We supply radio-controlled sailplanes whose wings are too thin for standard servos. We need a slim digital servo, complete with horn and plugged lead, to move their ailerons and flaps.

1. Volume is 30,000 a year.
2. Factory cost should be no more than US$16 each.
3. The wing bay is 11.3 mm wide above and below a 2 mm tray; only the horn's working arm may reach out of it. The tray opening is 30.5 x 11.3 mm, and the servo must pass through it with its lead attached. Two screws stand 36.8 mm apart on the centreline, in the usual rubber servo grommets, which need 4.6 mm holes.
4. The case may be 33 mm high at most, not counting output shaft and horn.
5. Mass is 26 g at most, with lead and horn.
6. At 4.8 V from the receiver it must give 0.36 N m stalled and 250 degrees/s unloaded. It must hold 0.6 kg at 11 mm radius continuously.
7. A 1520 microsecond pulse is neutral; 600 more or less gives 60 degrees each way.
8. The shaft must take our 25-tooth horns: 5.96 mm over the teeth, 5.4 mm at the roots, M2.5 centre screw.
9. Pushrod clevises have 1.2 mm pins, grip up to 2 mm, and connect at radii from 6 to 11 mm. Neutral must be settable by hand to within 2 degrees.
10. The plug is three-way, at 2.54 mm pitch for 0.64 mm square pins, keyed on the signal side.
11. A 20 N pull on the lead must not reach the electrical joints.
12. The wing is closed but damp, without splashing. The servo must not bind.
13. Flaps hit the ground on landing. The drive must survive this, and a club workshop must be able to replace worn drive parts without soldering.

The designer's answer:

**What 0.36 N m does inside 11.3 mm**

The bay fixes the width. I take a body of 30 x 10.8 mm, which leaves 0.25 mm a side in the opening.

Stall is the sizing case. The horn pushes 0.36 / 0.011 = 33 N at the outer hole and 0.36 / 0.006 = 60 N at the inner one. The continuous load is much smaller: 0.6 x 9.81 x 0.011 = 0.065 N m.

**Standing the motor beside the sensor**

The motor stands upright under a deck, next to a potentiometer in line with the output. The gears lie above the deck and the board below both. Motor and potentiometer take 10 + 7.4 mm of the length.

| Choice | Taken | Alternative | Why it loses |
|---|---|---|---|
| Motor position | upright, spur gears only | lying along the case | needs a right-angle stage |
| Motor type | brushed, iron core | coreless | costs more; the US$16 aim decides |
| Gear stages | five, 486:1 | four | see below |
| Upper bearing | 6.35 x 9.525 mm | 6 x 10 mm | leaves about 0.35 mm of side wall and 0.02 mm a side round the spline |
| Gear material | steel | nylon | last mesh carries 80 N on 2.8 mm of module 0.3 teeth: 95 MPa before the tooth's form factor |
| Middle case | moulded plastic | machined aluminium | about 1.8 times the mass for the same volume, and machining time on every piece |

**Why four stages fall short**

Suppose the case filled the whole 11.3 mm, with 0.6 mm walls and 0.1 mm running gaps. The wheels could then reach 9.9 mm. With pinions of 9, 9, 8 and 11 teeth, four stages give 48/9 x 48/9 x 32/8 x 32/11 = 331:1. At about 71% efficiency and 5% electrical loss, that is 0.28 N m. Even a 9-tooth last pinion gives only 0.34 N m. With 8 teeth it would reach 0.38 N m, but keep only 0.28 mm of steel between its roots and the 1.4 mm pin that this load needs.

Five stages of 9:37, 10:41, 12:39, 8:26 and 11:30 give 486:1. The first three use module 0.2 and the last two 0.3, because force grows toward the output. Two pins carry two compound gears each, so the train folds back over itself. The largest wheel is 9.3 mm across and runs about 0.1 mm from the side walls.

**Motor to horn: the torque budget**

- Motor: 1.25 mN m stalled, 21,000 rpm free, 4.8 / 7.6 = 0.63 A.
- Torque: 1.25 mN m x 486 x 0.65 x 0.95 = 0.37 N m. The 0.65 is my estimate for five greased meshes and their pins.
- Speed: 21,000 / 486 = 43 rpm, or 259 degrees/s.
- Last mesh: 0.36 / 0.0045 = 80 N tangential, 85 N along the line of action. Contact stress is about 1,600 MPa, from 85 N over 2.8 mm at a relative radius of 0.41 mm. Hardened steel takes this now and then, not for long.
- Upper bearing, with the pushrod in the inner hole and square to the arm: 85 x 8.15/11.4 + 60 x 17.7/11.4 = 154 N, against a 170 N static rating.
- Lower bearing, 3 x 6 mm: 85 x 3.2/11.4 + 60 x 6.3/11.4 = 57 N, against 74 N.
- Pin A, beside the output: about 72 N on its roof seat, or 72 / (1.38 x 2.65) = 20 MPa on the plastic.

**Stopping before the sensor runs out**

A fin under the output wheel meets two ribs on the deck at 90 degrees each way. The potentiometer's track covers 220 degrees, so 20 degrees remain beyond each stop. Its slit D shaft is squeezed in a socket in the output gear, so it reads the output without play and fits one way only.

**Pieces and how 30,000 a year are made**

| Piece | Material | Process | What it asks of the shape |
|---|---|---|---|
| Top case, middle case, cover | PBT-GF30 | injection moulding | 0.5 degree draft on the two deep cases; their seats and pin holes finished in the mould |
| Horn | PA6-GF30 | injection moulding | splined core pin |
| First to fourth gears | 16MnCr5 | metal injection moulding, reaming, case hardening | wheel, pinion and bore in one piece |
| Output gear | 16MnCr5 | metal injection moulding, tapping, hardening, grinding | grinding stock on two journals |
| Grommet | TPU | moulded onto the lead | cores lie in the parting face |
| Label | PET | die cutting | flat |
| Board | FR4 | etched and reflowed | parts on one side |

PBT hardly swells in damp air, so the gears keep their centres. Each pinion begins on its wheel's face, which leaves a hob no run-out; moulding needs none. Moulded bearing seats save a boring operation and serve the cost aim.

Motor, motor pinion, potentiometer, bearings, pins, screws, lead and plug are bought.

**Getting the lead out without loading the solder**

Three 1.15 mm cores leave at the output end, 2.9 mm above the base. The low exit lets the servo tilt lead first into the tray. The grommet bonds to the cores, and its flange sits behind the case wall. A 20 N pull puts 20 / 71 mm² = 0.28 MPa on the bond, and about 20 / 5 mm² = 4 MPa on the flange's narrow edges. Motor tags, potentiometer legs and cores solder straight into the board, and no wire crosses the moving joint. For packing, the lead is folded and tied.

**Building from both sides of the deck**

1. Press the pinion on the motor. Fit motor and potentiometer from below and screw them in.
2. Drop the board, with its lead, onto the tags and legs and solder it from below. Seat the grommet.
3. From above, press in the lower bearing and both pins. Add the four gears, lowest first, with grease, then the output gear.
4. Lower the top case with its bearing over the spline, which guides it onto the pins.
5. Fit the cover and drive four 1.4 x 22 mm screws up into the top case. Add label, horn and horn screw.

For service, remove horn and case screws and lift the top case. The five steel gears come out by hand; the board stays soldered. A worn motor or potentiometer alone would have to be unsoldered, which is the price of mounting both straight on the board. So the middle case is also sold as a spare, built as far as the pins in step 3: both pins and the lower bearing are pressed in, and motor, potentiometer, board and plugged lead are ready soldered. The workshop moves the gears, top case and cover across. This spare costs more than a bare motor. The top case is a spare too, with the upper bearing pressed in.

**Check against the brief**

| Need | Verdict |
|---|---|
| 1 Volume | Met by choice of process: case, horn and gears are moulded |
| 2 Cost | Not costed: needs quotes before release. Brushed motor, moulded seats and moulded gears serve it |
| 3 Bay and tray | Width met, 10.8 of 11.3 mm, once the horn arms not in use are cut off; lug holes 4.6 mm at 36.8 mm. Tilting in needs an estimated 30.4 mm of the 30.5 mm: to be tested |
| 4 Height | Met: 29.7 of 33 mm, over the cover's screw heads |
| 5 Mass | Estimated 23 g complete; to be weighed |
| 6 Torque, speed, holding | To be tested. 0.37 N m needs good grease: below about 62% efficiency it misses. Speed has 4% in hand, which 0.05 mN m of drag at the motor would use up. A miss in either calls for a stronger motor. Continuous holding depends on motor heating: 0.63 x 0.065/0.37 = 0.11 A, or 0.09 W in the winding |
| 7 Travel | Travel met: 60 degrees each way lies within the 90 degree stops. Pulse response is set in the controller: to be tested |
| 8 Spline | Met: 25 teeth, 5.96 / 5.4 mm, M2.5 |
| 9 Horn | Sizes met: 1.25 mm holes at 6, 8.5 and 11 mm, arms 1.7 mm thick; neutral within 360/25/4/2 = 1.8 degrees of the 2 allowed, by choice of arm. Flaps at 6 and 8.5 mm missed: a stall there can overload the upper output bearing, and at 6 mm both |
| 10 Plug | Met by the bought plug: three ways at 2.54 mm for 0.64 mm pins, key beside the signal contact |
| 11 Lead pull | To be tested |
| 12 Damp | To be tested; stepped seams, no seals. Gears, pins and bearings can rust, so the grease must protect them; if they bind, stainless bearings come first |
| 13 Landing knocks, repair | Knocks not met yet: a stall alone can overload both output bearings, so a stronger bearing arrangement or a yielding link in the pushrod is needed, then a test. Repair without soldering met: the five steel gears come out by hand, and motor, potentiometer and bearings come ready fitted in the spare cases |

The weak spots come from the width and stay open. The last mesh cannot stay at stall, so the controller needs a stall time limit, still to be worked out. The upper bearing has only 10% in hand with the pushrod at 6 mm and square to the arm. With the arm 60 degrees from there, a stall pushes twice as hard and overloads it, and the lower bearing too: 85 x 3.2/11.4 + 120 x 6.3/11.4 = 90 N, against 74 N. The middle hole overloads the upper one as well: 85 x 8.15/11.4 + 85 x 17.7/11.4 = 193 N. The width leaves no room for a larger upper one. Can flap pushrods go in the outer hole, where the same stall loads the upper bearing with 85 x 8.15/11.4 + 66 x 17.7/11.4 = 163 N and the lower with 85 x 3.2/11.4 + 66 x 6.3/11.4 = 60 N? Even there the upper one reaches its rating at 0.36 x 170/163 = 0.375 N m, about what the torque budget gives, so it must be checked against the measured stall torque before release. The wall beside the upper bearing is 0.6 mm; its strength under press fit and bearing load must be calculated. Play at the horn is an estimated 1.2 degrees, still to be measured.

Release waits for your answer on the flap pushrods. If they must work at 6 or 8.5 mm, a stronger bearing arrangement for the output has to be worked out, which the model that follows doesn't have. Landing knocks can exceed stall torque, for which even the outer hole leaves almost nothing in hand: they need that arrangement too, or a yielding link in the pushrod.

design.py (build123d, millimetres) builds the pieces and their assembly, and ends with product, the parts list, where each made piece names the folder of its shop programs. Its other words: bodies: what moves as one, the first standing still; joins: how the copies of a body hold; joints: a tree, each at 0 in the pose drawn; stops: copies that meet at the end of a range; couples: gears, screws, belts and cables; cables: drawn only; order: each copy with the way it comes from, and how far; show: about six seconds of the product at work; stands: false if it is held, hung or bolted down; mounted: what a wall, door or bench holds; in_place: wound, tied or threaded where it sits; yearly: how many are made in a year; spec: the ratings, loads, sizes and flows of such a product; drives: what moves each axis; tools: tool points with their payload. Part 1 of 2:

FILE: design.py
"""Slim digital servo for model aircraft: 30 x 10.8 x 29, five stages of metal gears, 0.36 N m at 4.8 V.

The case's own frame: X along it toward the output, Y across, Z along the shaft from the cover's underside.
"""
from collections import namedtuple
from math import acos, cos, pi, radians, sin, sqrt, tan

from build123d import *


# Case
LENGTH, WIDTH, HEIGHT = 30, 10.8, 29
CORNER, EDGE, FINE_EDGE = 1, 0.3, 0.15
WALL, THIN_WALL, END_WALL, DRAFT = 1, 0.8, 1.5, 0.5  # thin beside the gears, thick behind the lugs
COVER_SEAM, TOP_SEAM, SEAM_BREAK = 1.3, 17.4, 0.08
FOOT = (TOP_SEAM - COVER_SEAM) * tan(radians(DRAFT))  # the case narrows from the upper seam down to the cover
LIP_IN, LIP_HIGH = 0.5, 0.6  # lips of both seams, between the screw posts
CLOSE_PLAY, MOULDED_PLAY = 0.03, 0.1  # a side
LEAD_IN, LEAD_ANGLE = 0.3, 30
LEAD_WIDE = LEAD_IN * tan(radians(LEAD_ANGLE))
SCREW_X, SCREW_Y = 13.3, 3.7
SCREW_D, SCREW_FREE, SCREW_PILOT, CASE_SCREW_L = 1.4, 1.6, 1.15, 22
POST_R, PILOT_DEEP, SCREW_WAIST = 1.65, 6, 11
SCREW_SEAT, SEAT_SIZE = 0.5, 3.3  # open corner seats, from which the pan heads stand proud
SCREWS = [(x, y) for x in (-SCREW_X, SCREW_X) for y in (-SCREW_Y, SCREW_Y)]

# Top case
LUG_SPAN, LUG_WIDE, LUG_Z, LUG_THICK, LUG_CORNER, LUG_ROOT = 42.4, 10.4, 18.5, 1.8, 0.9, 0.6
LUG_PITCH, LUG_HOLE, LUG_SLOT = 36.8, 4.6, 2.4  # takes the usual rubber servo grommet
SHOULDER, SHOULDER_X = 25, -13.9
ROOF, ROOF_X, ROOF_BLEND = 27, -12.2, 0.7
STEP_X, RAISED, RAISED_END, RAISED_DROP = 2.3, 27.7, 13.1, 2.4
FRAME_X, FRAME_LONG, FRAME_TOP = -7.05, 6.6, 27.5
LABEL_LONG, LABEL_WIDE, LABEL_THICK, LABEL_SUNK, LABEL_PLAY = 5.5, 9.3, 0.1, 0.2, 0.15
LABEL_CORNER = 0.3
PIP_A, PIP_B, PIP_HIGH = 2, 2.2, 0.3
BOSS_D, SHAFT_HOLE = 8, 6.3
CEILING, PIN_POST_D, ROOF_RIB_Z, ROOF_RIB_X = 26.1, 3, 19, -8.6

# Middle case, inside
DECK_UNDER, DECK = 14, 15.2
PIN_BOSS_D, PIN_BOSS_HIGH, PAD_LONG = 2.3, 0.2, 2.8
SIDE_WALL, PARTITION, PARTITION_HIGH, POT_POCKET = 1.25, 2.2, 8.6, 3.5
STOP_IN, STOP_LONG, STOP_WIDE, WHEEL_ROOM = 3.25, 2.6, 1.5, 4.35
STOP_TOP = TOP_SEAM + LIP_HIGH

# Gear train. Each stage: module, the pinion's and the wheel's teeth, the wheel's underside and face width, the mesh's backlash.
# The fast stages, whose play hardly reaches the horn, have more of it. Under each pinion's roots lie 0.6 to 1.1 tooth heights of rim.
Stage = namedtuple("Stage", "module pinion wheel z face backlash")
STAGES = [
    Stage(0.2, 9, 37, 15.4, 0.8, 0.04),
    Stage(0.2, 10, 41, 16.4, 0.9, 0.04),
    Stage(0.2, 12, 39, 17.5, 1.1, 0.04),
    Stage(0.3, 8, 26, 18.8, 1.7, 0.03),
    Stage(0.3, 11, 30, 20.7, 2.9, 0.02),
]  # 486 : 1
PRESSURE_ANGLE = 20
SHIFT, TOPPING = 0.5, 0.1  # in modules: pinions are shifted out and wheels in; the pinions' tips are cut back to keep a land
CENTRES = [s.module * (s.pinion + s.wheel) / 2 for s in STAGES]
OUTPUT_X = 7.9
PIN_A_X = OUTPUT_X - CENTRES[4]
PIN_B_X = PIN_A_X - CENTRES[3]
MOTOR_X = PIN_B_X - CENTRES[0]
AXES_X = [MOTOR_X, PIN_B_X, PIN_A_X, PIN_B_X, PIN_A_X, OUTPUT_X]
PIN_A_D, PIN_B_D, PIN_END = 1.4, 1, 0.15
PIN_PLAY, PIN_PRESS = 0.02, 0.012  # e6 pins in the gears' H7 bores; the pins in the deck
STACK_PLAY, END_PLAY = 0.15, 0.05  # along the axis: each stack of gears between the two case halves; the output shaft
PINION_SHORT = 0.1  # the last pinion ends below its wheel's top, and so floats clear of the upper bearing
# The compound gears, stacked two on each pin: lower end, upper end, bore
Stack = namedtuple("Stack", "bottom top bore")
GEARS = {1: Stack(STAGES[0].z, STAGES[2].z, PIN_B_D), 2: Stack(STAGES[1].z, STAGES[3].z, PIN_A_D),
         3: Stack(STAGES[2].z, STAGES[4].z, PIN_B_D), 4: Stack(STAGES[3].z, STAGES[4].z + STAGES[4].face - PINION_SHORT, PIN_A_D)}
# Each pin: its place, diameter, lower end and length, and the faces of the deck's boss and of the roof's post between which its gears run.
# Pin A is pressed down to the floor of its hole; pin B goes through the deck, down to the motor's face.
Pin = namedtuple("Pin", "x d z long boss post")
PIN_A = Pin(PIN_A_X, PIN_A_D - PIN_PLAY, 13.6, 13, GEARS[2].bottom, GEARS[4].top + STACK_PLAY)
PIN_B = Pin(PIN_B_X, PIN_B_D - PIN_PLAY, DECK_UNDER, 9, GEARS[1].bottom, GEARS[3].top + STACK_PLAY)
PINS, PIN_ROOM = (PIN_A, PIN_B), 0.1
MOTOR_PINION_Z, MOTOR_PINION_LONG, MOTOR_PINION_BORE = 15.2, 2, 0.99

# Output gear and its bearings (bore, outside, width); torque in N m
UPPER_BEARING, UPPER_BEARING_Z = (6.35, 9.525, 3.175), 23.75  # R168ZZ passes the spline; static rating 170 N, against 110 to 150 N at stall
LOWER_BEARING = (3, 6, 2.5)  # MR63ZZ; 74 N, against 56 N
LOWER_BEARING_Z = DECK - LOWER_BEARING[2]
UPPER_SEAT_Z = UPPER_BEARING_Z + UPPER_BEARING[2] + END_PLAY
SEAT_PRESS, SEAT_MOUTH, RELIEF_D, RELIEF_DEEP = 0.02, 23.85, 7.4, 0.2
JOURNAL_PLAY = 0.005
SHANK_D, COLLAR_D = 3.45, 7.1
SPLINE_TEETH, SPLINE_D, SPLINE_ROOT, SPLINE_Z, SHAFT_END = 25, 5.96, 5.4, 28.8, 31.7  # Futaba 25T servo spline
TAPPED_D, TAPPED_PITCH, TAPPED_DEEP, DRILLED_DEEP = 2.5, 0.45, 6, 7.4
FIN_R, FIN_THICK, FIN_Z = 4.2, 2.4, 15.5
SOCKET_DEEP, SOCKET_PRESS, SOCKET_GRIP = 2.2, 0.03, 0.06  # D socket: so much under the potentiometer's shaft on the round, and over the flat, where its slit gives
TRAVEL, STALL_TORQUE = 90, 0.36

# Horn: it sits two teeth off the output's neutral
HORN_ANGLE = 2 * 360 / SPLINE_TEETH
HUB_D, HUB_Z, ARM_Z, ARM_THICK = 7.6, 29.3, 30.8, 1.7
ARM_HOLES, ARM_HOLE_D = (6, 8.5, 11), 1.25
ARM_TIP, ARM_TIP_R, ARM_ROOT, ARM_BLEND = 11.1, 1.85, 3.45, 1.3
RIM_D, RIM_TOP, RIM_BORE, RIM_BLEND, HORN_SEAT, HORN_HOLE = 7.2, 33.3, 6, 0.2, 32.6, 2.7
RIB_R, RIB_WIDE = 4.5, 0.7
HORN_SCREW_L, HORN_SCREW_ANGLE = 6, 38

# Motor: flat can of 10 x 8; its tapped holes go through the can's face, and the screw stops short of the magnets behind them
MOTOR_D, MOTOR_FLATS, MOTOR_LONG, MOTOR_CAP = 10, 8, 11.8, 1.4
MOTOR_BOSS, MOTOR_BOSS_HIGH, MOTOR_REAR_BOSS, MOTOR_SHAFT, MOTOR_SHAFT_OUT, MOTOR_SHAFT_END = 4, 0.6, 1, 1, 3.3, 0.1
VOLTS, MOTOR_OHMS = 4.8, 7.6
MOTOR_HOLES, MOTOR_TAPPED, MOTOR_SCREW_L = 7.2, 1, 2
TAG_PITCH, TAG_WIDE, TAG_THICK, TAG_LONG = 7.2, 1.6, 0.2, 1.2

# Potentiometer with a slit D shaft, and three legs that stand in the board
POT_FACE, POT_SIZE, POT_HIGH, POT_BUSH, POT_BUSH_HIGH = 10.8, 7.4, 3.5, 5, 1.5
POT_CORNER, POT_EAR_Z, POT_EAR_THICK, POT_EAR_WIDE, POT_SCREW_L = 1.5, 9, 0.6, 3, 4
POT_SHAFT, POT_FLAT, POT_FLAT_Z, POT_SHAFT_END, POT_SLIT, POT_SLIT_DEEP = 2, 1.5, 12.4, 14.6, 0.3, 2.9
LEG_D, LEG_PITCH, LEG_Y = 0.5, 1.6, 2.8

# Board
BOARD_LONG, BOARD_WIDE, BOARD_THICK, BOARD_NOTCH_X, BOARD_TONGUE = 25.6, 8.2, 0.8, 11.4, 3.8
BOARD_TOP = DECK_UNDER - MOTOR_LONG
BOARD_Z = BOARD_TOP - BOARD_THICK
BOARD_HOLE, TAG_SLOT, WIRE_HOLE = 4.3, (0.6, 2.1), 0.8
LEAD_PADS_X, LEAD_PADS_PITCH = 10.4, 1.8
LEDGES_X, LEDGE_WIDE, TRAY_WIDE = (-1.9, 9.6), 1, 7.4
LEDGE_IN = POT_SIZE / 2 + 2 * MOULDED_PLAY  # the potentiometer passes between the ribs

# Lead, grommet and plug. The grommet lies low, so that the servo tilts lead first into its tray
CORE_D, LEAD_Z, GROMMET_X = 1.15, 2.9, 14.9
SLEEVE_ROOT, SLEEVE_BASE, SLEEVE_TIP, SLEEVE_COLLAR, SLEEVE_LONG = (6, 2.8), (5.2, 2.4), (4.5, 2.1), 0.8, 6.8
NECK, NECK_LONG, FLANGE, FLANGE_THICK, NECK_SQUEEZE = (4.4, 2.1), 1.1, 3.1, 0.8, 0.15
PLUG_LONG, PLUG_WIDE, PLUG_THICK, PLUG_PITCH = 14, 7.8, 2.6, 2.54  # Futaba J, for 0.64 square pins
PLUG_AT, PLUG_ALONG, PLUG_ACROSS = (16.4, 20, 30.6), (0.18, 0.75, -0.64), (0.66, -0.57, -0.49)

# Twist tie round the folded lead. From the middle of its band: the way of its twisted ends, and its free tail (point, way across, width)
TIE_AT, TIE_AXIS, TIE_ACROSS = (11.4, 16, 37.3), (-0.25, -0.1, 1), (0.8, -0.6, 0.14)
TIE_ROOM, TIE_CORNER, TIE_WIDE, TIE_THICK = (4.2, 4.8), 1.2, 2.6, 0.25
TWIST, TWIST_SECTION, TWIST_PITCH = [(-0.3, -2.9, -1), (-0.5, -7.6, -5.6), (-1.8, -9, -11)], (1.8, 1), 3.5
KNOT_D, KNOT_HIGH, KNOT_TURN, KNOT_AXIS = 4.6, 2.6, 0.8, (0.45, 0, 0.9)
TAIL = [
    ((-1.7, -9, -10.4), (0.6, -0.8, 0), 1.6), ((-2.4, -9.4, -12), (0.3, -0.8, -0.5), 2.6), ((-3.5, -9.8, -12.5), (0, -0.9, -0.4), 3),
    ((-4.5, -10.4, -11.7), (-0.6, -0.7, -0.4), 3.2), ((-5.1, -10.6, -9.9), (-0.9, -0.3, -0.3), 3.2), ((-5.7, -10.6, -7.1), (-0.9, -0.5, 0), 3),
    ((-5.8, -10.6, -4.3), (-0.8, -0.6, 0), 2.8), ((-5.2, -10.6, -1.1), (-0.9, -0.3, 0.2), 3), ((-4.2, -10.6, 3.4), (-1, -0.2, 0), 3.2),
]

BASE = (Align.CENTER, Align.CENTER, Align.MIN)
HANG = (Align.CENTER, Align.CENTER, Align.MAX)


def level(z):
    return Plane.XY.offset(z)


def polar(r, angle):
    return r * cos(angle), r * sin(angle)


def lean(height):
    """What a drafted wall moves in over that height."""
    return height * tan(radians(DRAFT))


def outline(inset=0):
    """The case's plan, so far inside its widest line."""
    with BuildSketch() as plan:
        RectangleRounded(LENGTH - 2 * inset, WIDTH - 2 * inset, max(CORNER - inset, 0.3))
    return plan.sketch


def corner_posts(radius):
    """Plan of the four screw posts, each run into its corner."""
    reach = 1.5
    with BuildSketch() as plan:
        with GridLocations(2 * (SCREW_X + reach), 2 * (SCREW_Y + reach), 2, 2):
            RectangleRounded(2 * (radius + reach), 2 * (radius + reach), radius)
    return plan.sketch


def lips(z, inset):
    """The four lips that stand on a seam at z, so far inside the widest line; each has a lead-in."""
    with BuildPart() as lip:
        extrude(level(z) * outline(inset + LIP_IN), LIP_HIGH - LEAD_IN)
        extrude(level(z + LIP_HIGH - LEAD_IN) * outline(inset + LIP_IN), LEAD_IN, taper=LEAD_ANGLE)
        extrude(level(z) * outline(inset + WALL), LIP_HIGH, mode=Mode.SUBTRACT)
        extrude(level(z) * corner_posts(POST_R + MOULDED_PLAY), LIP_HIGH, mode=Mode.SUBTRACT)
    return lip.part


def rebate_outline(inset):
    """Plan of the rebate that takes those lips."""
    with BuildSketch() as plan:
        add(outline(inset + LIP_IN - CLOSE_PLAY))
        add(corner_posts(POST_R), mode=Mode.SUBTRACT)
    return plan.sketch


def seat(d, deep, flare=LEAD_WIDE):
    """A round hole from z = 0 upward, with a lead-in at its mouth."""
    with BuildPart() as hole:
        Cylinder(d / 2, deep, align=BASE)
        Cone(d / 2 + flare, d / 2, LEAD_IN, align=BASE)
    return hole.part


def downward(x, z):
    return Location((x, 0, z), (180, 0, 0))


def d_outline(d, over_flat):
    """A round with a flat toward +X."""
    with BuildSketch() as plan:
        Circle(d / 2)
        with Locations((over_flat - d / 2, 0)):
            Rectangle(d, d, align=(Align.MIN, Align.CENTER), mode=Mode.SUBTRACT)
    return plan.sketch


def tip_diameter(module, teeth, shift):
    return module * (teeth + 2 + 2 * shift - 2 * TOPPING * (shift > 0))


def gear_outline(module, teeth, shift, backlash):
    """Involute teeth with rounded roots, one of them on +X."""
    alpha = radians(PRESSURE_ANGLE)
    pitch, tip = module * teeth / 2, tip_diameter(module, teeth, shift) / 2
    base, root = pitch * cos(alpha), pitch + (shift - 1.25) * module
    foot = root + 0.2 * module
    start = max(base, foot)
    thick = module * (pi / 2 + 2 * shift * tan(alpha)) - backlash / 2

    def half(r):
        roll = acos(min(base / r, 1))
        return thick / (2 * pitch) + tan(alpha) - alpha - tan(roll) + roll

    radii = [start + (tip - start) * (k / 4) ** 1.5 for k in range(5)]
    with BuildSketch() as plan:
        with BuildLine():
            for k in range(teeth):
                mid, step = 2 * pi * k / teeth, 2 * pi / teeth
                for side in (-1, 1):
                    Spline(*[polar(r, mid + side * half(r)) for r in radii])
                    if start > foot:
                        Line(polar(foot, mid + side * half(start)), polar(start, mid + side * half(start)))
                ThreePointArc(polar(tip, mid - half(tip)), polar(tip, mid), polar(tip, mid + half(tip)))
                ThreePointArc(polar(foot, mid + half(start)), polar(root, mid + step / 2), polar(foot, mid + step - half(start)))
        make_face()
    return plan.sketch


def wheel_outline(stage):
    return gear_outline(stage.module, stage.wheel, -SHIFT, stage.backlash)


def pinion_outline(stage):
    return gear_outline(stage.module, stage.pinion, SHIFT, stage.backlash)


def spline_outline():
    """Vee teeth with lands at tip and root."""
    step = 2 * pi / SPLINE_TEETH
    tooth = [(SPLINE_ROOT, -0.4), (SPLINE_D, -0.12), (SPLINE_D, 0.12), (SPLINE_ROOT, 0.4)]
    with BuildSketch() as plan:
        Polygon(*[polar(d / 2, (k + at) * step) for k in range(SPLINE_TEETH) for d, at in tooth], align=None)
    return plan.sketch


def top_case_room():
    """The gear room under the roof, between the screw posts."""
    bearing = (UPPER_BEARING[1] - SEAT_PRESS) / 2
    with BuildPart() as room:
        with BuildSketch(level(TOP_SEAM)):
            Rectangle(LENGTH - 2 * END_WALL, WIDTH - 2 * THIN_WALL)
        extrude(amount=CEILING - TOP_SEAM, taper=DRAFT)
        with BuildSketch(Plane.XZ):
            Polygon((-LENGTH / 2, TOP_SEAM), (-LENGTH / 2, SHOULDER - 2.4 * WALL), (ROOF_X + WALL, CEILING), (LENGTH / 2, CEILING), (LENGTH / 2, TOP_SEAM), align=None)
        extrude(amount=WIDTH, both=True, mode=Mode.INTERSECT)
        fillet(room.edges().filter_by(lambda e: e.center().Z > TOP_SEAM + 1), EDGE)
        extrude(level(TOP_SEAM) * corner_posts(POST_R), ROOF - TOP_SEAM, taper=-DRAFT, mode=Mode.SUBTRACT)
        # Crossed ribs over the motor
        with BuildSketch(level(ROOF_RIB_Z)):
            with Locations((ROOF_RIB_X, 0)):
                Rectangle(THIN_WALL, WIDTH)
                Rectangle(LENGTH / 2, THIN_WALL, align=(Align.MAX, Align.CENTER))
        extrude(amount=ROOF - ROOF_RIB_Z, taper=-DRAFT, mode=Mode.SUBTRACT)
        # A post for each pin. Ribs tie pin B's to the side walls; pin A's is part of the ring round the bearing
        rib_z = PIN_B.post + 0.2
        with BuildSketch(level(rib_z)):
            with Locations((PIN_B_X, 0)):
                Rectangle(THIN_WALL, WIDTH)
                Rectangle(PIN_B_X - ROOF_RIB_X, THIN_WALL, align=(Align.MAX, Align.CENTER))
        extrude(amount=ROOF - rib_z, taper=-DRAFT, mode=Mode.SUBTRACT)
        for pin in PINS:
            with Locations((pin.x, 0, pin.post)):
                Cone(PIN_POST_D / 2, PIN_POST_D / 2 + 2 * lean(ROOF - pin.post), ROOF - pin.post, align=BASE, mode=Mode.SUBTRACT)
        with BuildSketch(level(SEAT_MOUTH)):
            with Locations((OUTPUT_X, 0)):
                Circle(bearing + WALL)
                Rectangle(LENGTH / 2, 2 * WIDTH, align=(Align.MIN, Align.CENTER))
        extrude(amount=ROOF - SEAT_MOUTH, taper=-DRAFT, mode=Mode.SUBTRACT)
        # The seat's bore runs on down the side walls, which keep 0.6 there: it clears the output wheel, and leads the bearing in
        with Locations((OUTPUT_X, 0, TOP_SEAM)):
            Cone(bearing + lean(SEAT_MOUTH - TOP_SEAM), bearing, SEAT_MOUTH - TOP_SEAM, align=BASE)
    return room.part


def lugs():
    """Both slotted lugs as one bar through the case, with a fillet at each root and rounded upper edges."""
    with BuildPart() as bar:
        with BuildSketch(level(LUG_Z)):
            RectangleRounded(LUG_SPAN, LUG_WIDE, LUG_CORNER)
            with GridLocations(LUG_PITCH, 0, 2, 1):
                Circle(LUG_HOLE / 2, mode=Mode.SUBTRACT)
            with GridLocations(LUG_SPAN, 0, 2, 1):
                Rectangle(LUG_SPAN - LUG_PITCH, LUG_SLOT, mode=Mode.SUBTRACT)
        extrude(amount=LUG_THICK)
        fillet(bar.edges().group_by(Axis.Z)[-1], FINE_EDGE)
        with BuildSketch(Plane.XZ):
            with Locations((0, LUG_Z + LUG_THICK)):
                Rectangle(LENGTH - 0.1 + 2 * LUG_ROOT, LUG_ROOT, align=(Align.CENTER, Align.MIN))
                with Locations((0, LUG_ROOT)), GridLocations(LENGTH - 0.1 + 2 * LUG_ROOT, 0, 2, 1):
                    Circle(LUG_ROOT, mode=Mode.SUBTRACT)
        extrude(amount=LUG_WIDE / 2 - FINE_EDGE, both=True)
    return bar.part


def make_top_case():
    room, bar = top_case_room(), lugs()
    with BuildPart() as case:
        # Shell: shoulder and slope over the motor, low roof, raised roof over the output, all blended
        extrude(level(LUG_Z) * outline(), HEIGHT - LUG_Z, taper=DRAFT)
        with BuildSketch(Plane.XZ) as side:
            Polygon((-LENGTH / 2, LUG_Z), (-LENGTH / 2, SHOULDER), (SHOULDER_X, SHOULDER), (ROOF_X, ROOF), (STEP_X, ROOF), (STEP_X + RAISED - ROOF, RAISED),
                    (RAISED_END, RAISED), (LENGTH / 2, RAISED - RAISED_DROP), (LENGTH / 2, LUG_Z), align=None)
            fillet(side.vertices().filter_by(lambda v: abs(v.X) < LENGTH / 2), ROOF_BLEND)
        extrude(amount=WIDTH, both=True, mode=Mode.INTERSECT)
        roof = case.faces().filter_by(lambda f: f.normal_at().Z > 0.3)
        walls = case.faces().filter_by(lambda f: abs(f.normal_at().Z) < 0.1)
        fillet([e for e in roof.edges() if any(e.is_same(w) for w in walls.edges())], EDGE)
        extrude(level(LUG_Z) * outline(), TOP_SEAM - LUG_Z)
        chamfer(case.edges().group_by(Axis.Z)[0], SEAM_BREAK)
        # Label frame, pips over the gear pins, boss round the shaft
        with BuildSketch(level(ROOF - EDGE)):
            with Locations((FRAME_X, 0)):
                RectangleRounded(FRAME_LONG, WIDTH - 0.2, EDGE)
        extrude(amount=FRAME_TOP - ROOF + EDGE)
        fillet(case.faces().filter_by_position(Axis.Z, FRAME_TOP - 0.01, FRAME_TOP + 0.01).filter_by(Plane.XY).edges(), FINE_EDGE)
        with BuildSketch(level(FRAME_TOP)):
            with Locations((FRAME_X, 0)):
                RectangleRounded(LABEL_LONG + 2 * LABEL_PLAY, LABEL_WIDE + 2 * LABEL_PLAY, 0.2)
        recess = extrude(amount=-LABEL_SUNK, mode=Mode.PRIVATE)
        for x, d in ((PIN_A_X, PIP_A), (PIN_B_X, PIP_B)):
            with Locations((x, 0, ROOF)):
                Cone(d / 2, d / 2 - 0.1, PIP_HIGH - 0.02, align=BASE)
        add(recess, mode=Mode.SUBTRACT)
        with Locations((OUTPUT_X, 0, RAISED)):
            Cone(BOSS_D / 2, BOSS_D / 2 - 0.05, HEIGHT - RAISED, align=BASE)
        fillet(case.edges().group_by(Axis.Z)[-1], EDGE)
        add(bar)
        # Gear room, rebate for the lips and screw pilots
        add(room, mode=Mode.SUBTRACT)
        extrude(level(TOP_SEAM) * rebate_outline(0), LIP_HIGH + END_PLAY, mode=Mode.SUBTRACT)
        with Locations(*[(x, y, TOP_SEAM) for x, y in SCREWS]):
            add(seat(SCREW_PILOT, PILOT_DEEP), mode=Mode.SUBTRACT)
        # Bearing seat, whose floor touches the outer ring only; its lead-in spares the side walls and runs on down past the posts
        bore = UPPER_BEARING[1] - SEAT_PRESS
        with Locations((OUTPUT_X, 0, SEAT_MOUTH)):
            Cylinder(bore / 2, UPPER_SEAT_Z - SEAT_MOUTH, align=BASE, mode=Mode.SUBTRACT)
            Cylinder(RELIEF_D / 2, UPPER_SEAT_Z + RELIEF_DEEP - SEAT_MOUTH, align=BASE, mode=Mode.SUBTRACT)
            Cylinder(SHAFT_HOLE / 2, HEIGHT - SEAT_MOUTH, align=BASE, mode=Mode.SUBTRACT)
        with BuildSketch(level(SEAT_MOUTH)) as mouth:
            with Locations((OUTPUT_X, 0)):
                Circle(bore / 2 + LEAD_WIDE)
                Rectangle(LENGTH, WIDTH - 2 * WALL, mode=Mode.INTERSECT)
        extrude(amount=LEAD_IN + 0.1, taper=LEAD_ANGLE, mode=Mode.SUBTRACT)
        extrude(mouth.sketch, TOP_SEAM - SEAT_MOUTH, taper=-DRAFT, mode=Mode.SUBTRACT)
        # The pins are a push fit here, line to line, and are found by wide lead-ins
        for pin in PINS:
            with Locations((pin.x, 0, pin.post)):
                add(seat(pin.d, pin.z + pin.long + PIN_ROOM - pin.post, LEAD_IN), mode=Mode.SUBTRACT)
    return case.part


def can_outline(play=0):
    with BuildSketch() as plan:
        Circle(MOTOR_D / 2 + play)
        Rectangle(2 * MOTOR_D, MOTOR_FLATS + 2 * play, mode=Mode.INTERSECT)
    return plan.sketch


def middle_case_room():
    """The room under the deck for motor, potentiometer and board."""
    with BuildPart() as room:
        with BuildSketch(level(COVER_SEAM)):
            Rectangle(LENGTH - 2 * (FOOT + WALL), WIDTH - 2 * SIDE_WALL)
        extrude(amount=DECK_UNDER - COVER_SEAM, taper=DRAFT)
        # Screw posts down to the cover; those at the motor's end are joined into its cradle
        extrude(level(COVER_SEAM) * corner_posts(POST_R), DECK_UNDER - COVER_SEAM, taper=-DRAFT, mode=Mode.SUBTRACT)
        with BuildSketch(level(BOARD_TOP)):
            with Locations((POST_R + 0.1 - SCREW_X, 0)):
                Rectangle(MOTOR_D, WIDTH, align=(Align.MAX, Align.CENTER))
        extrude(amount=MOTOR_LONG, taper=-DRAFT, mode=Mode.SUBTRACT)
        # Partition between motor and potentiometer, hollowed for the can
        with BuildSketch(level(DECK_UNDER - PARTITION_HIGH)):
            with Locations((MOTOR_X + MOTOR_D / 2, 0)):
                Rectangle(PARTITION, WIDTH)
        extrude(amount=PARTITION_HIGH, taper=-DRAFT, mode=Mode.SUBTRACT)
        with BuildSketch(level(DECK_UNDER)):
            with Locations((MOTOR_X, 0)):
                add(can_outline(MOULDED_PLAY))
        extrude(amount=COVER_SEAM - DECK_UNDER, taper=-DRAFT)
        # Bearing block with the potentiometer's pocket, and the boss for its screw
        with BuildSketch(level(POT_FACE - POT_POCKET)):
            with Locations((OUTPUT_X - POT_SIZE / 2, 0)):
                Rectangle(POT_SIZE + MOULDED_PLAY + THIN_WALL, WIDTH, align=(Align.MIN, Align.CENTER))
        extrude(amount=DECK_UNDER - POT_FACE + POT_POCKET, taper=-DRAFT, mode=Mode.SUBTRACT)
        with BuildSketch(level(POT_FACE)):
            with Locations((OUTPUT_X + POT_SIZE / 2 + MOULDED_PLAY, 0)):
                RectangleRounded(POT_SIZE + 2 * POT_CORNER, POT_SIZE + 2 * MOULDED_PLAY, POT_CORNER, align=(Align.MAX, Align.CENTER))
        extrude(amount=-POT_POCKET, taper=-DRAFT)
        with BuildSketch(level(POT_FACE)):
            with Locations(((OUTPUT_X + PIN_A_X) / 2, 0)):
                Rectangle(OUTPUT_X - PIN_A_X, 2 * WALL)
        extrude(amount=DECK_UNDER - POT_FACE, taper=-DRAFT, mode=Mode.SUBTRACT)
        with Locations((PIN_A_X, 0, POT_EAR_Z)):
            Cone(POT_EAR_WIDE / 2, POT_EAR_WIDE / 2 + 2 * lean(DECK_UNDER - POT_EAR_Z), DECK_UNDER - POT_EAR_Z, align=BASE, mode=Mode.SUBTRACT)
        # Web across the deck under pin A, which carries the most load
        with BuildSketch(level(POT_FACE + 0.3)):
            with Locations((PIN_A_X, 0)):
                Rectangle(THIN_WALL, WIDTH)
        extrude(amount=DECK_UNDER - POT_FACE, taper=-DRAFT, mode=Mode.SUBTRACT)
        # Ribs that end over the board's edges
        with BuildSketch(level(BOARD_TOP)):
            with Locations(*[(x, side * WIDTH / 2) for x in LEDGES_X for side in (-1, 1)]):
                Rectangle(LEDGE_WIDE, WIDTH - 2 * LEDGE_IN)
        extrude(amount=DECK_UNDER - BOARD_TOP, taper=-DRAFT, mode=Mode.SUBTRACT)
    return room.part


def make_middle_case():
    room = middle_case_room()
    with BuildPart() as case:
        extrude(level(TOP_SEAM) * outline(), COVER_SEAM - TOP_SEAM, taper=DRAFT)
        # Everything from here on lies inside
        with BuildSketch(level(DECK)):
            add(outline(WALL))
            add(corner_posts(POST_R), mode=Mode.SUBTRACT)
        extrude(amount=TOP_SEAM - DECK, mode=Mode.SUBTRACT)
        add(lips(TOP_SEAM, 0))
        add(room, mode=Mode.SUBTRACT)
        extrude(level(COVER_SEAM) * rebate_outline(FOOT), LIP_HIGH, mode=Mode.SUBTRACT)
        with Locations(*[(x, y, SCREW_WAIST) for x, y in SCREWS]):
            Cone(SCREW_FREE / 2, SCREW_FREE / 2 + lean(TOP_SEAM - SCREW_WAIST), TOP_SEAM - SCREW_WAIST, align=BASE, mode=Mode.SUBTRACT)
            Cone(SCREW_FREE / 2 + lean(SCREW_WAIST - COVER_SEAM), SCREW_FREE / 2, SCREW_WAIST - COVER_SEAM, align=HANG, mode=Mode.SUBTRACT)
        # Two stops for the output gear's fin, backed by deck and side wall, and clear of the second wheel
        with BuildSketch(level(DECK)):
            with Locations((OUTPUT_X - FIN_THICK / 2, 0)), GridLocations(0, WIDTH - 2 * WALL - STOP_WIDE, 1, 2):
                Rectangle(STOP_LONG, STOP_WIDE, align=(Align.MAX, Align.CENTER))
            with Locations((OUTPUT_X, 0)):
                Circle(STOP_IN, mode=Mode.SUBTRACT)
            with Locations((PIN_A_X, 0)):
                Circle(WHEEL_ROOM, mode=Mode.SUBTRACT)
        extrude(amount=STOP_TOP - DECK)
        # A pad from wall to wall holds pin A right up to the second wheel; a boss and a press seat for each pin
        with Locations((PIN_A_X - PIN_BOSS_D / 2 - 0.05, 0, DECK)):
            Box(PAD_LONG, WIDTH - WALL, PIN_A.boss - PIN_BOSS_HIGH - DECK, align=(Align.MIN, Align.CENTER, Align.MIN))
        for pin in PINS:
            with Locations(downward(pin.x, pin.boss)):
                Cylinder(PIN_BOSS_D / 2, PIN_BOSS_HIGH, align=BASE)
                add(seat(pin.d - PIN_PRESS, pin.boss - pin.z), mode=Mode.SUBTRACT)
        # Lower bearing and potentiometer, on one core pin
        with Locations(downward(OUTPUT_X, DECK)):
            add(seat(LOWER_BEARING[1] - SEAT_PRESS, LOWER_BEARING[2]), mode=Mode.SUBTRACT)
            Cylinder((POT_BUSH + CLOSE_PLAY) / 2, DECK - POT_FACE, align=BASE, mode=Mode.SUBTRACT)
        with Locations((PIN_A_X, 0, POT_EAR_Z)):
            add(seat(SCREW_PILOT, POT_SCREW_L - POT_EAR_THICK + 0.5), mode=Mode.SUBTRACT)
        # Motor boss and screw
        with Locations((MOTOR_X, 0, DECK_UNDER)):
            add(seat(MOTOR_BOSS + CLOSE_PLAY, DECK - DECK_UNDER), mode=Mode.SUBTRACT)
            with Locations((-MOTOR_HOLES / 2, 0)):
                Cylinder(SCREW_FREE / 2, DECK - DECK_UNDER, align=BASE, mode=Mode.SUBTRACT)
        # Notch for the grommet's neck, and room for its flange behind the wall
        with Locations((GROMMET_X - NECK_LONG + END_PLAY, 0, COVER_SEAM)):
            Box(2 * WALL, NECK[0], LEAD_Z + NECK[1] / 2 - COVER_SEAM, align=(Align.MIN, Align.CENTER, Align.MIN), mode=Mode.SUBTRACT)
            Box(2 * FLANGE_THICK, NECK[0], LEAD_Z + FLANGE / 2 + MOULDED_PLAY - COVER_SEAM, align=(Align.MAX, Align.CENTER, Align.MIN), mode=Mode.SUBTRACT)
    return case.part


def make_cover():
    with BuildPart() as cover:
        extrude(outline(FOOT), COVER_SEAM)
        fillet(cover.edges().group_by(Axis.Z)[0], EDGE)
        chamfer(cover.edges().group_by(Axis.Z)[-1], SEAM_BREAK)
        # Lips, and a shallow tray for the board's solder joints; the board's edges lie between its rim and the middle case's ribs
        add(lips(COVER_SEAM, FOOT))
        with BuildSketch(level(THIN_WALL)):
            RectangleRounded(2 * (SCREW_X - POST_R - THIN_WALL + 0.3), TRAY_WIDE, 0.5)
            RectangleRounded(BOARD_LONG, BOARD_TONGUE - WALL, 0.5)
        extrude(amount=COVER_SEAM - THIN_WALL, mode=Mode.SUBTRACT)
        # At the lead's end a tongue takes the lip's place and squeezes the grommet's neck
        with Locations((LENGTH / 2 - FOOT - WALL, 0, COVER_SEAM)):
            Box(2 * WALL, NECK[0], LIP_HIGH, align=BASE, mode=Mode.SUBTRACT)
            Box(WALL - 0.1, NECK[0] - 2 * MOULDED_PLAY, LEAD_Z - NECK[1] / 2 + NECK_SQUEEZE - COVER_SEAM, align=(Align.MIN, Align.CENTER, Align.MIN))
        # Seats for the screw heads
        extrude(corner_posts(SEAT_SIZE - (LENGTH / 2 - SCREW_X)), SCREW_SEAT, mode=Mode.SUBTRACT)
        with Locations(*SCREWS):
            Cylinder(SCREW_FREE / 2, COVER_SEAM, align=BASE, mode=Mode.SUBTRACT)
    return cover.part


def make_horn():
    arm_top = ARM_Z + ARM_THICK
    slope = pi / 2 - acos((ARM_ROOT - ARM_TIP_R) / ARM_TIP)
    with BuildSketch() as arm:
        with BuildLine():
            x, y = ARM_TIP + ARM_TIP_R * sin(slope), ARM_TIP_R * cos(slope)
            Polyline((x, y), (0, y + x * tan(slope)), (0, -y - x * tan(slope)), (x, -y))
            ThreePointArc((x, -y), (ARM_TIP + ARM_TIP_R, 0), (x, y))
        make_face()
    with BuildPart() as horn:
        with BuildSketch(level(ARM_Z)) as star:
            with PolarLocations(0, 4):
                add(arm.sketch)
            fillet(star.vertices().filter_by(lambda v: sqrt(v.X ** 2 + v.Y ** 2) < ARM_HOLES[0]), ARM_BLEND)
        extrude(amount=ARM_THICK)
        chamfer(horn.edges().group_by(Axis.Z)[-1], 0.1)
        with Locations((0, 0, HUB_Z)):
            Cylinder(HUB_D / 2, ARM_Z - HUB_Z, align=BASE)
        with Locations((0, 0, arm_top)):
            Cylinder(RIM_D / 2, RIM_TOP - arm_top, align=BASE)
        fillet(horn.edges().filter_by(GeomType.CIRCLE).filter_by(lambda e: e.is_closed and e.center().Z > ARM_Z + 1), RIM_BLEND)
        # An index rib between each two arms
        for k in range(4):
            with BuildSketch(Plane.XZ.rotated((0, 0, 45 + 90 * k))):
                Polygon((RIM_BORE / 2, arm_top), (RIB_R, arm_top), (RIB_R, arm_top + 0.25), (RIM_BORE / 2, RIM_TOP - 0.05), align=None)
            extrude(amount=RIB_WIDE / 2, both=True)
        with Locations((0, 0, HORN_SEAT)):
            Cylinder(RIM_BORE / 2 + 0.01, RIM_TOP - HORN_SEAT, align=BASE, mode=Mode.SUBTRACT)
        with Locations((0, 0, HUB_Z)):
            Cylinder(HORN_HOLE / 2, RIM_TOP - HUB_Z, align=BASE, mode=Mode.SUBTRACT)
            Cone(SPLINE_D / 2 + 0.05, SPLINE_ROOT / 2 - 0.05, 0.4, align=BASE, mode=Mode.SUBTRACT)
        extrude(level(HUB_Z) * spline_outline(), SHAFT_END - HUB_Z, mode=Mode.SUBTRACT)
        for r in ARM_HOLES:
            with Locations((0, 0, ARM_Z)), PolarLocations(r, 4):
                Cylinder(ARM_HOLE_D / 2, ARM_THICK, align=BASE, mode=Mode.SUBTRACT)
    return horn.part


def make_label():
    with BuildPart() as label:
        with BuildSketch():
            RectangleRounded(LABEL_LONG, LABEL_WIDE, LABEL_CORNER)
        extrude(amount=LABEL_THICK)
    return label.part


def lead_outline():
    """The three cores side by side."""
    with BuildSketch() as plan:
        SlotCenterToCenter(2 * CORE_D, CORE_D)
    return plan.sketch


def make_grommet():
    """Along X from the case's end wall. It is moulded onto the lead and bonds to the cores, so a pull goes through its flange into the case."""
    with BuildPart() as grommet:
        with BuildSketch(Plane.YZ):
            RectangleRounded(*SLEEVE_ROOT, 0.5)
        extrude(amount=SLEEVE_COLLAR)
        for x, size in ((SLEEVE_COLLAR, SLEEVE_BASE), (SLEEVE_LONG, SLEEVE_TIP)):
            with BuildSketch(Plane.YZ.offset(x)):
                RectangleRounded(*size, 0.5)
        loft()
        # Neck in the wall's notch, and the flange behind the wall and the cover's tongue
        with BuildSketch(Plane.YZ):
            Rectangle(*NECK)
        extrude(amount=-NECK_LONG)
        with BuildSketch(Plane.YZ.offset(-NECK_LONG)):
            Rectangle(NECK[0], FLANGE)
        extrude(amount=-FLANGE_THICK)
        extrude(Plane.YZ * lead_outline(), SLEEVE_LONG, both=True, mode=Mode.SUBTRACT)
    return grommet.part


def make_motor_pinion():
    with BuildPart() as pinion:
        extrude(pinion_outline(STAGES[0]), MOTOR_PINION_LONG)
        add(seat(MOTOR_PINION_BORE, MOTOR_PINION_LONG, MOTOR_SHAFT_END), mode=Mode.SUBTRACT)
    return pinion.part


def compound_gear(n, stock=0):
    """Wheel and pinion of gear n, on z = 0, with reaming stock a side in the bore."""
    own, driven, driving = GEARS[n], STAGES[n - 1], STAGES[n]
    long = own.top - own.bottom
    with BuildPart() as gear:
        extrude(wheel_outline(driven), driven.face)
        extrude(level(driven.face) * pinion_outline(driving), long - driven.face)
        add(seat(own.bore - 2 * stock, long, LEAD_WIDE + stock), mode=Mode.SUBTRACT)
    return gear.part


def make_first_gear():
    return compound_gear(1)


def make_second_gear():
    return compound_gear(2)


def make_third_gear():
    return compound_gear(3)


def make_fourth_gear():
    return compound_gear(4)


def output_blank(stock):
    """Last wheel, both journals with their grinding stock, spline and stop fin in one piece. Fin, socket's flat and a tooth of the spline all point along +X."""
    stage = STAGES[4]
    lower, upper = ((bore - JOURNAL_PLAY) / 2 + stock for bore, _, _ in (LOWER_BEARING, UPPER_BEARING))
    neck = SPLINE_D / 2 + 0.01
    with BuildPart() as gear:
        with BuildSketch(Plane.XZ):
            Polygon((0, LOWER_BEARING_Z), (lower - stock - LEAD_WIDE, LOWER_BEARING_Z), (lower, LOWER_BEARING_Z + LEAD_IN), (lower, DECK), (SHANK_D / 2, DECK),
                    (SHANK_D / 2 + lean(stage.z - DECK), stage.z), (COLLAR_D / 2, stage.z), (COLLAR_D / 2, UPPER_BEARING_Z), (upper, UPPER_BEARING_Z),
                    (upper, UPPER_SEAT_Z), (neck, UPPER_SEAT_Z + LEAD_IN), (neck, SPLINE_Z), (0, SPLINE_Z), align=None)
        revolve(axis=Axis.Z)
        extrude(level(stage.z) * wheel_outline(stage), stage.face)
        extrude(level(SPLINE_Z) * spline_outline(), SHAFT_END - SPLINE_Z)
        with BuildSketch(Plane.XZ):
            Polygon((SPLINE_ROOT / 2 - 0.1, SHAFT_END), (SPLINE_D / 2 + 0.1, SHAFT_END), (SPLINE_D / 2 + 0.1, SHAFT_END - 0.4), align=None)
        revolve(axis=Axis.Z, mode=Mode.SUBTRACT)
        with BuildSketch(level(FIN_Z)):
            Rectangle(2 * FIN_R, FIN_THICK - 2 * lean(STOP_TOP - FIN_Z), align=(Align.MIN, Align.CENTER))
            Circle(FIN_R, mode=Mode.INTERSECT)
        extrude(amount=stage.z - FIN_Z, taper=-DRAFT)
        # D socket, which squeezes the potentiometer's slit shaft and so turns it without play
        extrude(level(LOWER_BEARING_Z) * d_outline(POT_SHAFT - SOCKET_PRESS, POT_FLAT - SOCKET_GRIP), SOCKET_DEEP, mode=Mode.SUBTRACT)
        chamfer(gear.faces().sort_by(Axis.Z)[0].inner_wires()[0].edges(), 0.1)
    return gear.part


def make_output_gear():
    drill = (TAPPED_D - TAPPED_PITCH) / 2
    with BuildPart() as gear:
        add(output_blank(0))
        with BuildSketch(Plane.XZ):
            Polygon((0, SHAFT_END), (TAPPED_D / 2, SHAFT_END), (TAPPED_D / 2, SHAFT_END - TAPPED_DEEP), (drill, SHAFT_END - TAPPED_DEEP),
                    (drill, SHAFT_END - DRILLED_DEEP), (0, SHAFT_END - DRILLED_DEEP - drill * tan(radians(31))), align=None)
        revolve(axis=Axis.Z, mode=Mode.SUBTRACT)
    return gear.part


def board_outline():
    with BuildSketch() as plan:
        Rectangle(2 * BOARD_NOTCH_X, BOARD_WIDE)
        Rectangle(BOARD_LONG, BOARD_TONGUE)
        fillet(plan.vertices(), 0.5)
        with Locations((MOTOR_X, 0)):
            Circle(BOARD_HOLE / 2, mode=Mode.SUBTRACT)
    return plan.sketch


def make_board():
    with BuildPart() as board:
        with BuildSketch():
            add(board_outline())
            with Locations((MOTOR_X, 0)), GridLocations(TAG_PITCH, 0, 2, 1):
                SlotOverall(TAG_SLOT[1], TAG_SLOT[0], rotation=90, mode=Mode.SUBTRACT)
            with Locations((OUTPUT_X, LEG_Y)), GridLocations(LEG_PITCH, 0, 3, 1):
                Circle(WIRE_HOLE / 2, mode=Mode.SUBTRACT)
            with Locations((LEAD_PADS_X, 0)), GridLocations(0, LEAD_PADS_PITCH, 1, 3):
                Circle(WIRE_HOLE / 2, mode=Mode.SUBTRACT)
        extrude(amount=BOARD_THICK)
    return board.part


# Bought parts


def make_motor():
    """Front face on z = 0."""
    with BuildPart() as motor:
        extrude(can_outline(), -MOTOR_LONG)
        fillet(motor.edges().group_by(Axis.Z)[-1], 0.3)
        Cylinder(MOTOR_BOSS / 2, MOTOR_BOSS_HIGH, align=BASE)
        with Locations((0, 0, -MOTOR_LONG)):
            Cylinder(MOTOR_BOSS / 2, MOTOR_REAR_BOSS, align=HANG)
            with GridLocations(TAG_PITCH, 0, 2, 1):
                Box(TAG_THICK, TAG_WIDE, TAG_LONG, align=HANG)
        with GridLocations(MOTOR_HOLES, 0, 2, 1):
            Cylinder(SCREW_D / 2, MOTOR_TAPPED, align=HANG, mode=Mode.SUBTRACT)
        with Locations((0, 0, MOTOR_BOSS_HIGH)):
            Cylinder(MOTOR_SHAFT / 2 + 0.015, MOTOR_LONG + 1, align=HANG, mode=Mode.SUBTRACT)
        with Locations((0, 0, -2)):
            Cylinder(3, MOTOR_LONG - 2 - MOTOR_CAP, align=HANG, mode=Mode.SUBTRACT)
    return motor.part


def make_motor_rotor():
    with BuildPart() as rotor:
        with Locations((0, 0, MOTOR_SHAFT_OUT)):
            Cylinder(MOTOR_SHAFT / 2, MOTOR_SHAFT_OUT + MOTOR_LONG + 0.3, align=HANG)
        chamfer(rotor.edges().group_by(Axis.Z)[-1], MOTOR_SHAFT_END)
        with Locations((0, 0, -2.1)):
            Cylinder(2.8, MOTOR_LONG - 2.2 - MOTOR_CAP, align=HANG)
    return rotor.part


def make_potentiometer():
    """Mounting face on z = 0, ear toward -X. Its pointed legs end level with the motor's tags."""
    ear = OUTPUT_X - PIN_A_X
    with BuildPart() as pot:
        with BuildSketch():
            RectangleRounded(POT_SIZE, POT_SIZE, POT_CORNER)
        extrude(amount=-POT_HIGH)
        with BuildSketch(level(POT_EAR_Z - POT_FACE)):
            with Locations((-ear / 2, 0)):
                SlotCenterToCenter(ear, POT_EAR_WIDE)
            with Locations((-ear, 0)):
                Circle(SCREW_FREE / 2, mode=Mode.SUBTRACT)
        extrude(amount=-POT_EAR_THICK)
        Cylinder(POT_BUSH / 2, POT_BUSH_HIGH, align=BASE)
        chamfer(pot.edges().group_by(Axis.Z)[-1], 0.3)
        with Locations((0, LEG_Y, -POT_HIGH)), GridLocations(LEG_PITCH, 0, 3, 1):
            Cylinder(LEG_D / 2, POT_FACE - POT_HIGH - BOARD_TOP + TAG_LONG, align=HANG)
        chamfer(pot.edges().group_by(Axis.Z)[0], LEAD_WIDE)
        with Locations((0, 0, POT_BUSH_HIGH)):
            Cylinder(POT_SHAFT / 2 + 0.02, POT_BUSH_HIGH + 1, align=HANG, mode=Mode.SUBTRACT)
        with Locations((0, 0, -1)):
            Cylinder(2.6, 1.2, align=HANG, mode=Mode.SUBTRACT)
    return pot.part


def make_potentiometer_shaft():
    """With its flat toward +X, away from the ear, the wiper is in the middle of the track."""
    flat_z, end = POT_FLAT_Z - POT_FACE, POT_SHAFT_END - POT_FACE
    with BuildPart() as shaft:
        with Locations((0, 0, -1.05)):
            Cylinder(2.5, 1.1, align=HANG)
            Cylinder(POT_SHAFT / 2, flat_z + 1.05, align=BASE)
        extrude(level(flat_z) * d_outline(POT_SHAFT, POT_FLAT), end - flat_z)
        chamfer(shaft.edges().group_by(Axis.Z)[-1], 0.2)
        with Locations(((POT_FLAT - POT_SHAFT) / 2, 0, end)):
            Box(POT_SLIT, 2 * POT_SHAFT, POT_SLIT_DEEP, align=HANG, mode=Mode.SUBTRACT)
    return shaft.part


def bearing_ring(size, outer):
    """The inner ring, or the outer ring with its shields."""
    bore, outside, width = size
    split = bore / 2 + (outside - bore) / 8
    with BuildPart() as ring:
        with BuildSketch():
            Circle(outside / 2 if outer else split)
            Circle(split + 0.03 if outer else bore / 2, mode=Mode.SUBTRACT)
        extrude(amount=width)
        chamfer(ring.edges().filter_by(GeomType.CIRCLE).group_by(SortBy.RADIUS)[-1 if outer else 0], 0.1)
        if outer:
            with Locations((0, 0, 0), (0, 0, width)):
                Cylinder(outside / 2 - (outside - bore) / 8, 0.3, mode=Mode.SUBTRACT)
    return ring.part

def make_upper_bearing_outer():
    return bearing_ring(UPPER_BEARING, True)


def make_upper_bearing_inner():
    return bearing_ring(UPPER_BEARING, False)


def make_lower_bearing_outer():
    return bearing_ring(LOWER_BEARING, True)


def make_lower_bearing_inner():
    return bearing_ring(LOWER_BEARING, False)


def gear_pin(size):
    with BuildPart() as pin:
        Cylinder(size.d / 2, size.long, align=BASE)
        chamfer(pin.edges().filter_by(GeomType.CIRCLE), PIN_END)
    return pin.part


def make_gear_pin_a():
    return gear_pin(PIN_A)


def make_gear_pin_b():
    return gear_pin(PIN_B)


def pan_screw(d, length, head, high, point):
    """Pan head with a cross recess; the shank points to -z and tapers over point."""
    with BuildPart() as screw:
        with BuildSketch(Plane.XZ):
            with BuildLine():
                Polyline((0.25 * head, high), (0, high), (0, -length), (max(d / 2 - point, 0.15), -length), (d / 2, point - length), (d / 2, 0), (head / 2, 0), (head / 2, 0.4 * high))
                RadiusArc((head / 2, 0.4 * high), (0.25 * head, high), -0.7 * high)
            make_face()
        revolve(axis=Axis.Z)
        for z, reach in ((high, 0.42 * head), (0.15 * high, 0.1 * head)):
            with BuildSketch(level(z)):
                Circle(reach)
                with PolarLocations(1.1 * reach, 4, start_angle=45):
                    Circle(0.56 * reach, mode=Mode.SUBTRACT)
        loft(mode=Mode.SUBTRACT)
    return screw.part


def make_case_screw():
    return pan_screw(SCREW_D, CASE_SCREW_L, 2.7, 1.16, 0.6)


def make_potentiometer_screw():
    return pan_screw(SCREW_D, POT_SCREW_L, 2.7, 1.16, 0.6)


def make_motor_screw():
    return pan_screw(SCREW_D, MOTOR_SCREW_L, 2.5, 0.8, 0.15)


def make_horn_screw():
    return pan_screw(TAPPED_D, HORN_SCREW_L, 5, 2.1, 0.3)


def make_plug():
    """From its rear face along +z; the key runs beside the signal contact."""
    with BuildPart() as plug:
        Box(PLUG_WIDE, PLUG_THICK, PLUG_LONG, align=BASE)
        chamfer(plug.edges().filter_by(Axis.Z), 0.15)
        with Locations((PLUG_WIDE / 2, 0)):
            Box(1.4, PLUG_THICK, 1.5, align=BASE)
        with Locations((PLUG_WIDE / 2, -PLUG_THICK / 2 + 0.55, PLUG_LONG - 9)):
            Box(1.2, 0.8, 9, align=BASE)
        with GridLocations(PLUG_PITCH, 0, 3, 1):
            Box(1.9, 1.8, PLUG_LONG - 0.8, align=BASE, mode=Mode.SUBTRACT)
            Box(0.9, 0.9, PLUG_LONG, align=BASE, mode=Mode.SUBTRACT)
            with Locations((0, PLUG_THICK / 2, 6)):
                Box(1.7, 1.2, 3, align=BASE, mode=Mode.SUBTRACT)
        # A slot joins the three windows at their front ends
        with Locations((0, PLUG_THICK / 2, 8)):
            Box(2 * PLUG_PITCH, 0.8, 1, align=BASE, mode=Mode.SUBTRACT)
    return plug.part


def make_plug_contact():
    """Crimp barrel, box for the pin, and the barb that stands in the plug's window."""
    with BuildPart() as contact:
        with Locations((0, 0, 1.5)):
            Cylinder(0.8, 4, align=BASE)
        with Locations((0, 0, 5.5)):
            Box(1.8, 1.7, PLUG_LONG - 0.8 - 5.5, align=BASE)
        with Locations((0, 0.85, 6)):
            Box(0.9, 0.6, 1.4, align=BASE)
        with Locations((0, 0, 8)):
            Box(0.7, 0.7, 6, align=BASE, mode=Mode.SUBTRACT)
    return contact.part


def facing(at, way, across):
    """The plane at a point that is square to way, its x as near to across as can be."""
    return Plane(origin=at, z_dir=way, x_dir=Vector(way).cross(Vector(across)).cross(Vector(way)))


def twisted_ends(length):
    with BuildSketch() as pair:
        SlotOverall(*TWIST_SECTION)
    return Solid.extrude_linear_with_rotation(pair.face(), (0, 0, 0), (0, 0, length), 360 * length / TWIST_PITCH)


def make_twist_tie():
    """As it is tied."""
    with BuildPart() as tie:
        with BuildSketch(facing((0, 0, 0), TIE_AXIS, TIE_ACROSS)):
            RectangleRounded(TIE_ROOM[0] + 2 * TIE_THICK, TIE_ROOM[1] + 2 * TIE_THICK, TIE_CORNER + TIE_THICK)
            RectangleRounded(*TIE_ROOM, TIE_CORNER, mode=Mode.SUBTRACT)
        extrude(amount=TIE_WIDE / 2, both=True)
        for start, end in zip(TWIST, TWIST[1:]):
            run = Vector(end) - Vector(start)
            with Locations(facing(start, run, TIE_ACROSS)):
                add(twisted_ends(run.length))
        with Locations(facing(TWIST[1], KNOT_AXIS, TIE_ACROSS)):
            Torus(KNOT_D / 2 - KNOT_TURN, KNOT_TURN)
            with Locations(Location((0.3, 0, 0), (25, 20, 0))):
                Cylinder(KNOT_D / 2 - 0.4, KNOT_HIGH)
        spine = [Vector(p) for p, _, _ in TAIL]
        for (at, across, wide), before, after in zip(TAIL, [spine[0], *spine], [*spine[1:], spine[-1]]):
            with BuildSketch(facing(at, after - before, across)):
                SlotOverall(wide, 2 * TIE_THICK)
        loft(ruled=True)
    return tie.part


STAND = Location(Plane(origin=(0, 0, LUG_SPAN / 2), x_dir=(0, 0, 1), z_dir=(0, -1, 0)))
PLUG = Location(facing(PLUG_AT, PLUG_ALONG, PLUG_ACROSS))
UP, DOWN = [0, -1, 0], [0, 1, 0]


def place(x, z, turn=0, y=0):
    return STAND * Pos(x, y, z) * Rot(0, 0, turn)


def point(x, y, z):
    return list((STAND * Pos(x, y, z)).position)


def meshed(stage, wheel_turn, toward):
    """The turn at which a stage's pinion fits its wheel; toward is the way from the wheel to the pinion."""
    return toward + 180 + 180 / stage.pinion - (wheel_turn - toward) * stage.wheel / stage.pinion


# The turn of each shaft, from the motor to the output
TURNS = [0]
for k in range(4, -1, -1):
    TURNS.insert(0, meshed(STAGES[k], TURNS[0], 180 if AXES_X[k] < AXES_X[k + 1] else 0) % 360)

# The folded lead: points on its middle core, and the way from the black core to the white one there
LEAD = [
    ((0, -LEAD_Z, 45), (1, 0, 0)), ((1, -3.2, 48.3), (1, 0, -0.3)), ((2.2, -0.5, 50.5), (1, -0.3, -0.1)), ((3.7, 4, 50.9), (0.9, -0.3, 0.4)),
    ((5.6, 9, 49.9), (0.9, -0.2, 0.5)), ((7.5, 13.5, 47), (0.9, -0.2, 0.4)), ((9.7, 16.2, 41.6), (0.9, -0.4, 0.2)), (TIE_AT, TIE_ACROSS),
    ((13.2, 16, 32.1), (0.7, -0.7, 0.2)), ((15.2, 15, 26.7), (0.6, -0.8, 0)), ((16.1, 14, 22.9), (0.6, -0.8, -0.3)), ((14.4, 11, 19.8), (0.6, -0.7, -0.4)),
    ((11.6, 9, 22.2), (0.6, -0.8, -0.2)), ((11.2, 10.5, 28.4), (0.7, -0.7, 0)), ((11.3, 13, 33.5), (0.8, -0.6, 0)), ((10.6, 14.8, 37), TIE_ACROSS),
    ((9.5, 12.6, 42.4), (0.9, -0.4, 0)), ((8.8, 10.5, 47.4), (0.9, -0.4, 0)), ((9.3, 14, 52.2), (0.9, -0.3, -0.2)), ((9.9, 19.5, 50.3), (0.9, -0.4, 0)),
    ((10.8, 19.6, 43.1), (0.9, -0.4, 0)), ((12.2, 17.2, 37.6), TIE_ACROSS), ((14, 17.8, 33.9), (0.8, -0.6, 0)),
]


def core(k):
    """Core k of the lead (-1 black, 0 red, 1 white), from its hole in the board through the grommet to its contact."""
    spine = [Vector(p) for p, _ in LEAD] + [(PLUG * Pos(0, 0, -1)).position]
    ends = [(PLUG * Pos(k * x, 0, z)).position for x, z in ((PLUG_PITCH - 0.2, -0.5), (PLUG_PITCH, 1.5))]
    stops = [Vector(point(LEAD_PADS_X, -k * LEAD_PADS_PITCH, BOARD_TOP + CORE_D / 2))]
    stops += [Vector(point(GROMMET_X + x, -k * CORE_D, LEAD_Z)) for x in (-NECK_LONG - FLANGE_THICK, SLEEVE_LONG)]
    for i, (_, across) in enumerate(LEAD[1:], 1):
        run = (spine[i + 1] - spine[i - 1]).normalized()
        stops.append(spine[i] + run.cross(Vector(across)).cross(run).normalized() * k * CORE_D)
    stops += ends
    ways = [Vector(0, 0, 1)] * 3 + [(b - p).normalized() + (p - a).normalized() for a, p, b in zip(stops[2:], stops[3:], stops[4:])] + [Vector(PLUG_ALONG)]
    return [["case", list(p), list(w.normalized())] for p, w in zip(stops, ways)]


if __name__ == "__main__":
    case_screw, contact = make_case_screw(), make_plug_contact()
    assembly = Compound(children=[
        STAND * make_middle_case(),  # Middle case-1
        STAND * make_top_case(),  # Top case-1
        STAND * make_cover(),  # Cover-1
        *[place(x, SCREW_SEAT, y=y) * Rot(180, 0, 0) * case_screw for x, y in SCREWS],  # Case screw
        place(FRAME_X, FRAME_TOP - LABEL_SUNK) * make_label(),  # Label-1
        place(MOTOR_X, DECK_UNDER) * make_motor(),  # Motor-1
        place(MOTOR_X, DECK_UNDER) * make_motor_rotor(),  # Motor rotor-1
        place(MOTOR_X - MOTOR_HOLES / 2, DECK) * make_motor_screw(),  # Motor screw-1
        place(MOTOR_X, MOTOR_PINION_Z, TURNS[0]) * make_motor_pinion(),  # Motor pinion-1
        place(PIN_A_X, PIN_A.z) * make_gear_pin_a(),  # Gear pin A-1
        place(PIN_B_X, PIN_B.z) * make_gear_pin_b(),  # Gear pin B-1
        place(PIN_B_X, GEARS[1].bottom, TURNS[1]) * make_first_gear(),  # First gear-1
        place(PIN_A_X, GEARS[2].bottom, TURNS[2]) * make_second_gear(),  # Second gear-1
        place(PIN_B_X, GEARS[3].bottom, TURNS[3]) * make_third_gear(),  # Third gear-1
        place(PIN_A_X, GEARS[4].bottom, TURNS[4]) * make_fourth_gear(),  # Fourth gear-1
        place(OUTPUT_X, 0) * make_output_gear(),  # Output gear-1
        place(OUTPUT_X, UPPER_BEARING_Z) * make_upper_bearing_outer(),  # Upper bearing outer-1
        place(OUTPUT_X, UPPER_BEARING_Z) * make_upper_bearing_inner(),  # Upper bearing inner-1
        place(OUTPUT_X, LOWER_BEARING_Z) * make_lower_bearing_outer(),  # Lower bearing outer-1
        place(OUTPUT_X, LOWER_BEARING_Z) * make_lower_bearing_inner(),  # Lower bearing inner-1
        place(OUTPUT_X, 0, HORN_ANGLE) * make_horn(),  # Horn-1
        place(OUTPUT_X, HORN_SEAT, HORN_ANGLE + HORN_SCREW_ANGLE) * make_horn_screw(),  # Horn screw-1
        place(OUTPUT_X, POT_FACE) * make_potentiometer(),  # Potentiometer-1
        place(OUTPUT_X, POT_FACE) * make_potentiometer_shaft(),  # Potentiometer shaft-1
        place(PIN_A_X, POT_EAR_Z - POT_EAR_THICK) * Rot(180, 0, 0) * make_potentiometer_screw(),  # Potentiometer screw-1
        place(0, BOARD_Z) * make_board(),  # Board-1
        place(GROMMET_X, LEAD_Z) * make_grommet(),  # Grommet-1
        PLUG * make_plug(),  # Plug-1
        *[PLUG * Pos(k * PLUG_PITCH, 0, 0) * contact for k in (-1, 0, 1)],  # Plug contact
        Pos(TIE_AT) * make_twist_tie(),  # Twist tie-1
    ])

SHAFTS = ["motor", "first gear", "second gear", "third gear", "fourth gear", "output"]
TRAIN = ["Motor pinion-1", "First gear-1", "Second gear-1", "Third gear-1", "Fourth gear-1", "Output gear-1"]
GEAR_STEEL = {"material": "case-hardening steel 16MnCr5", "finish": "steel"}
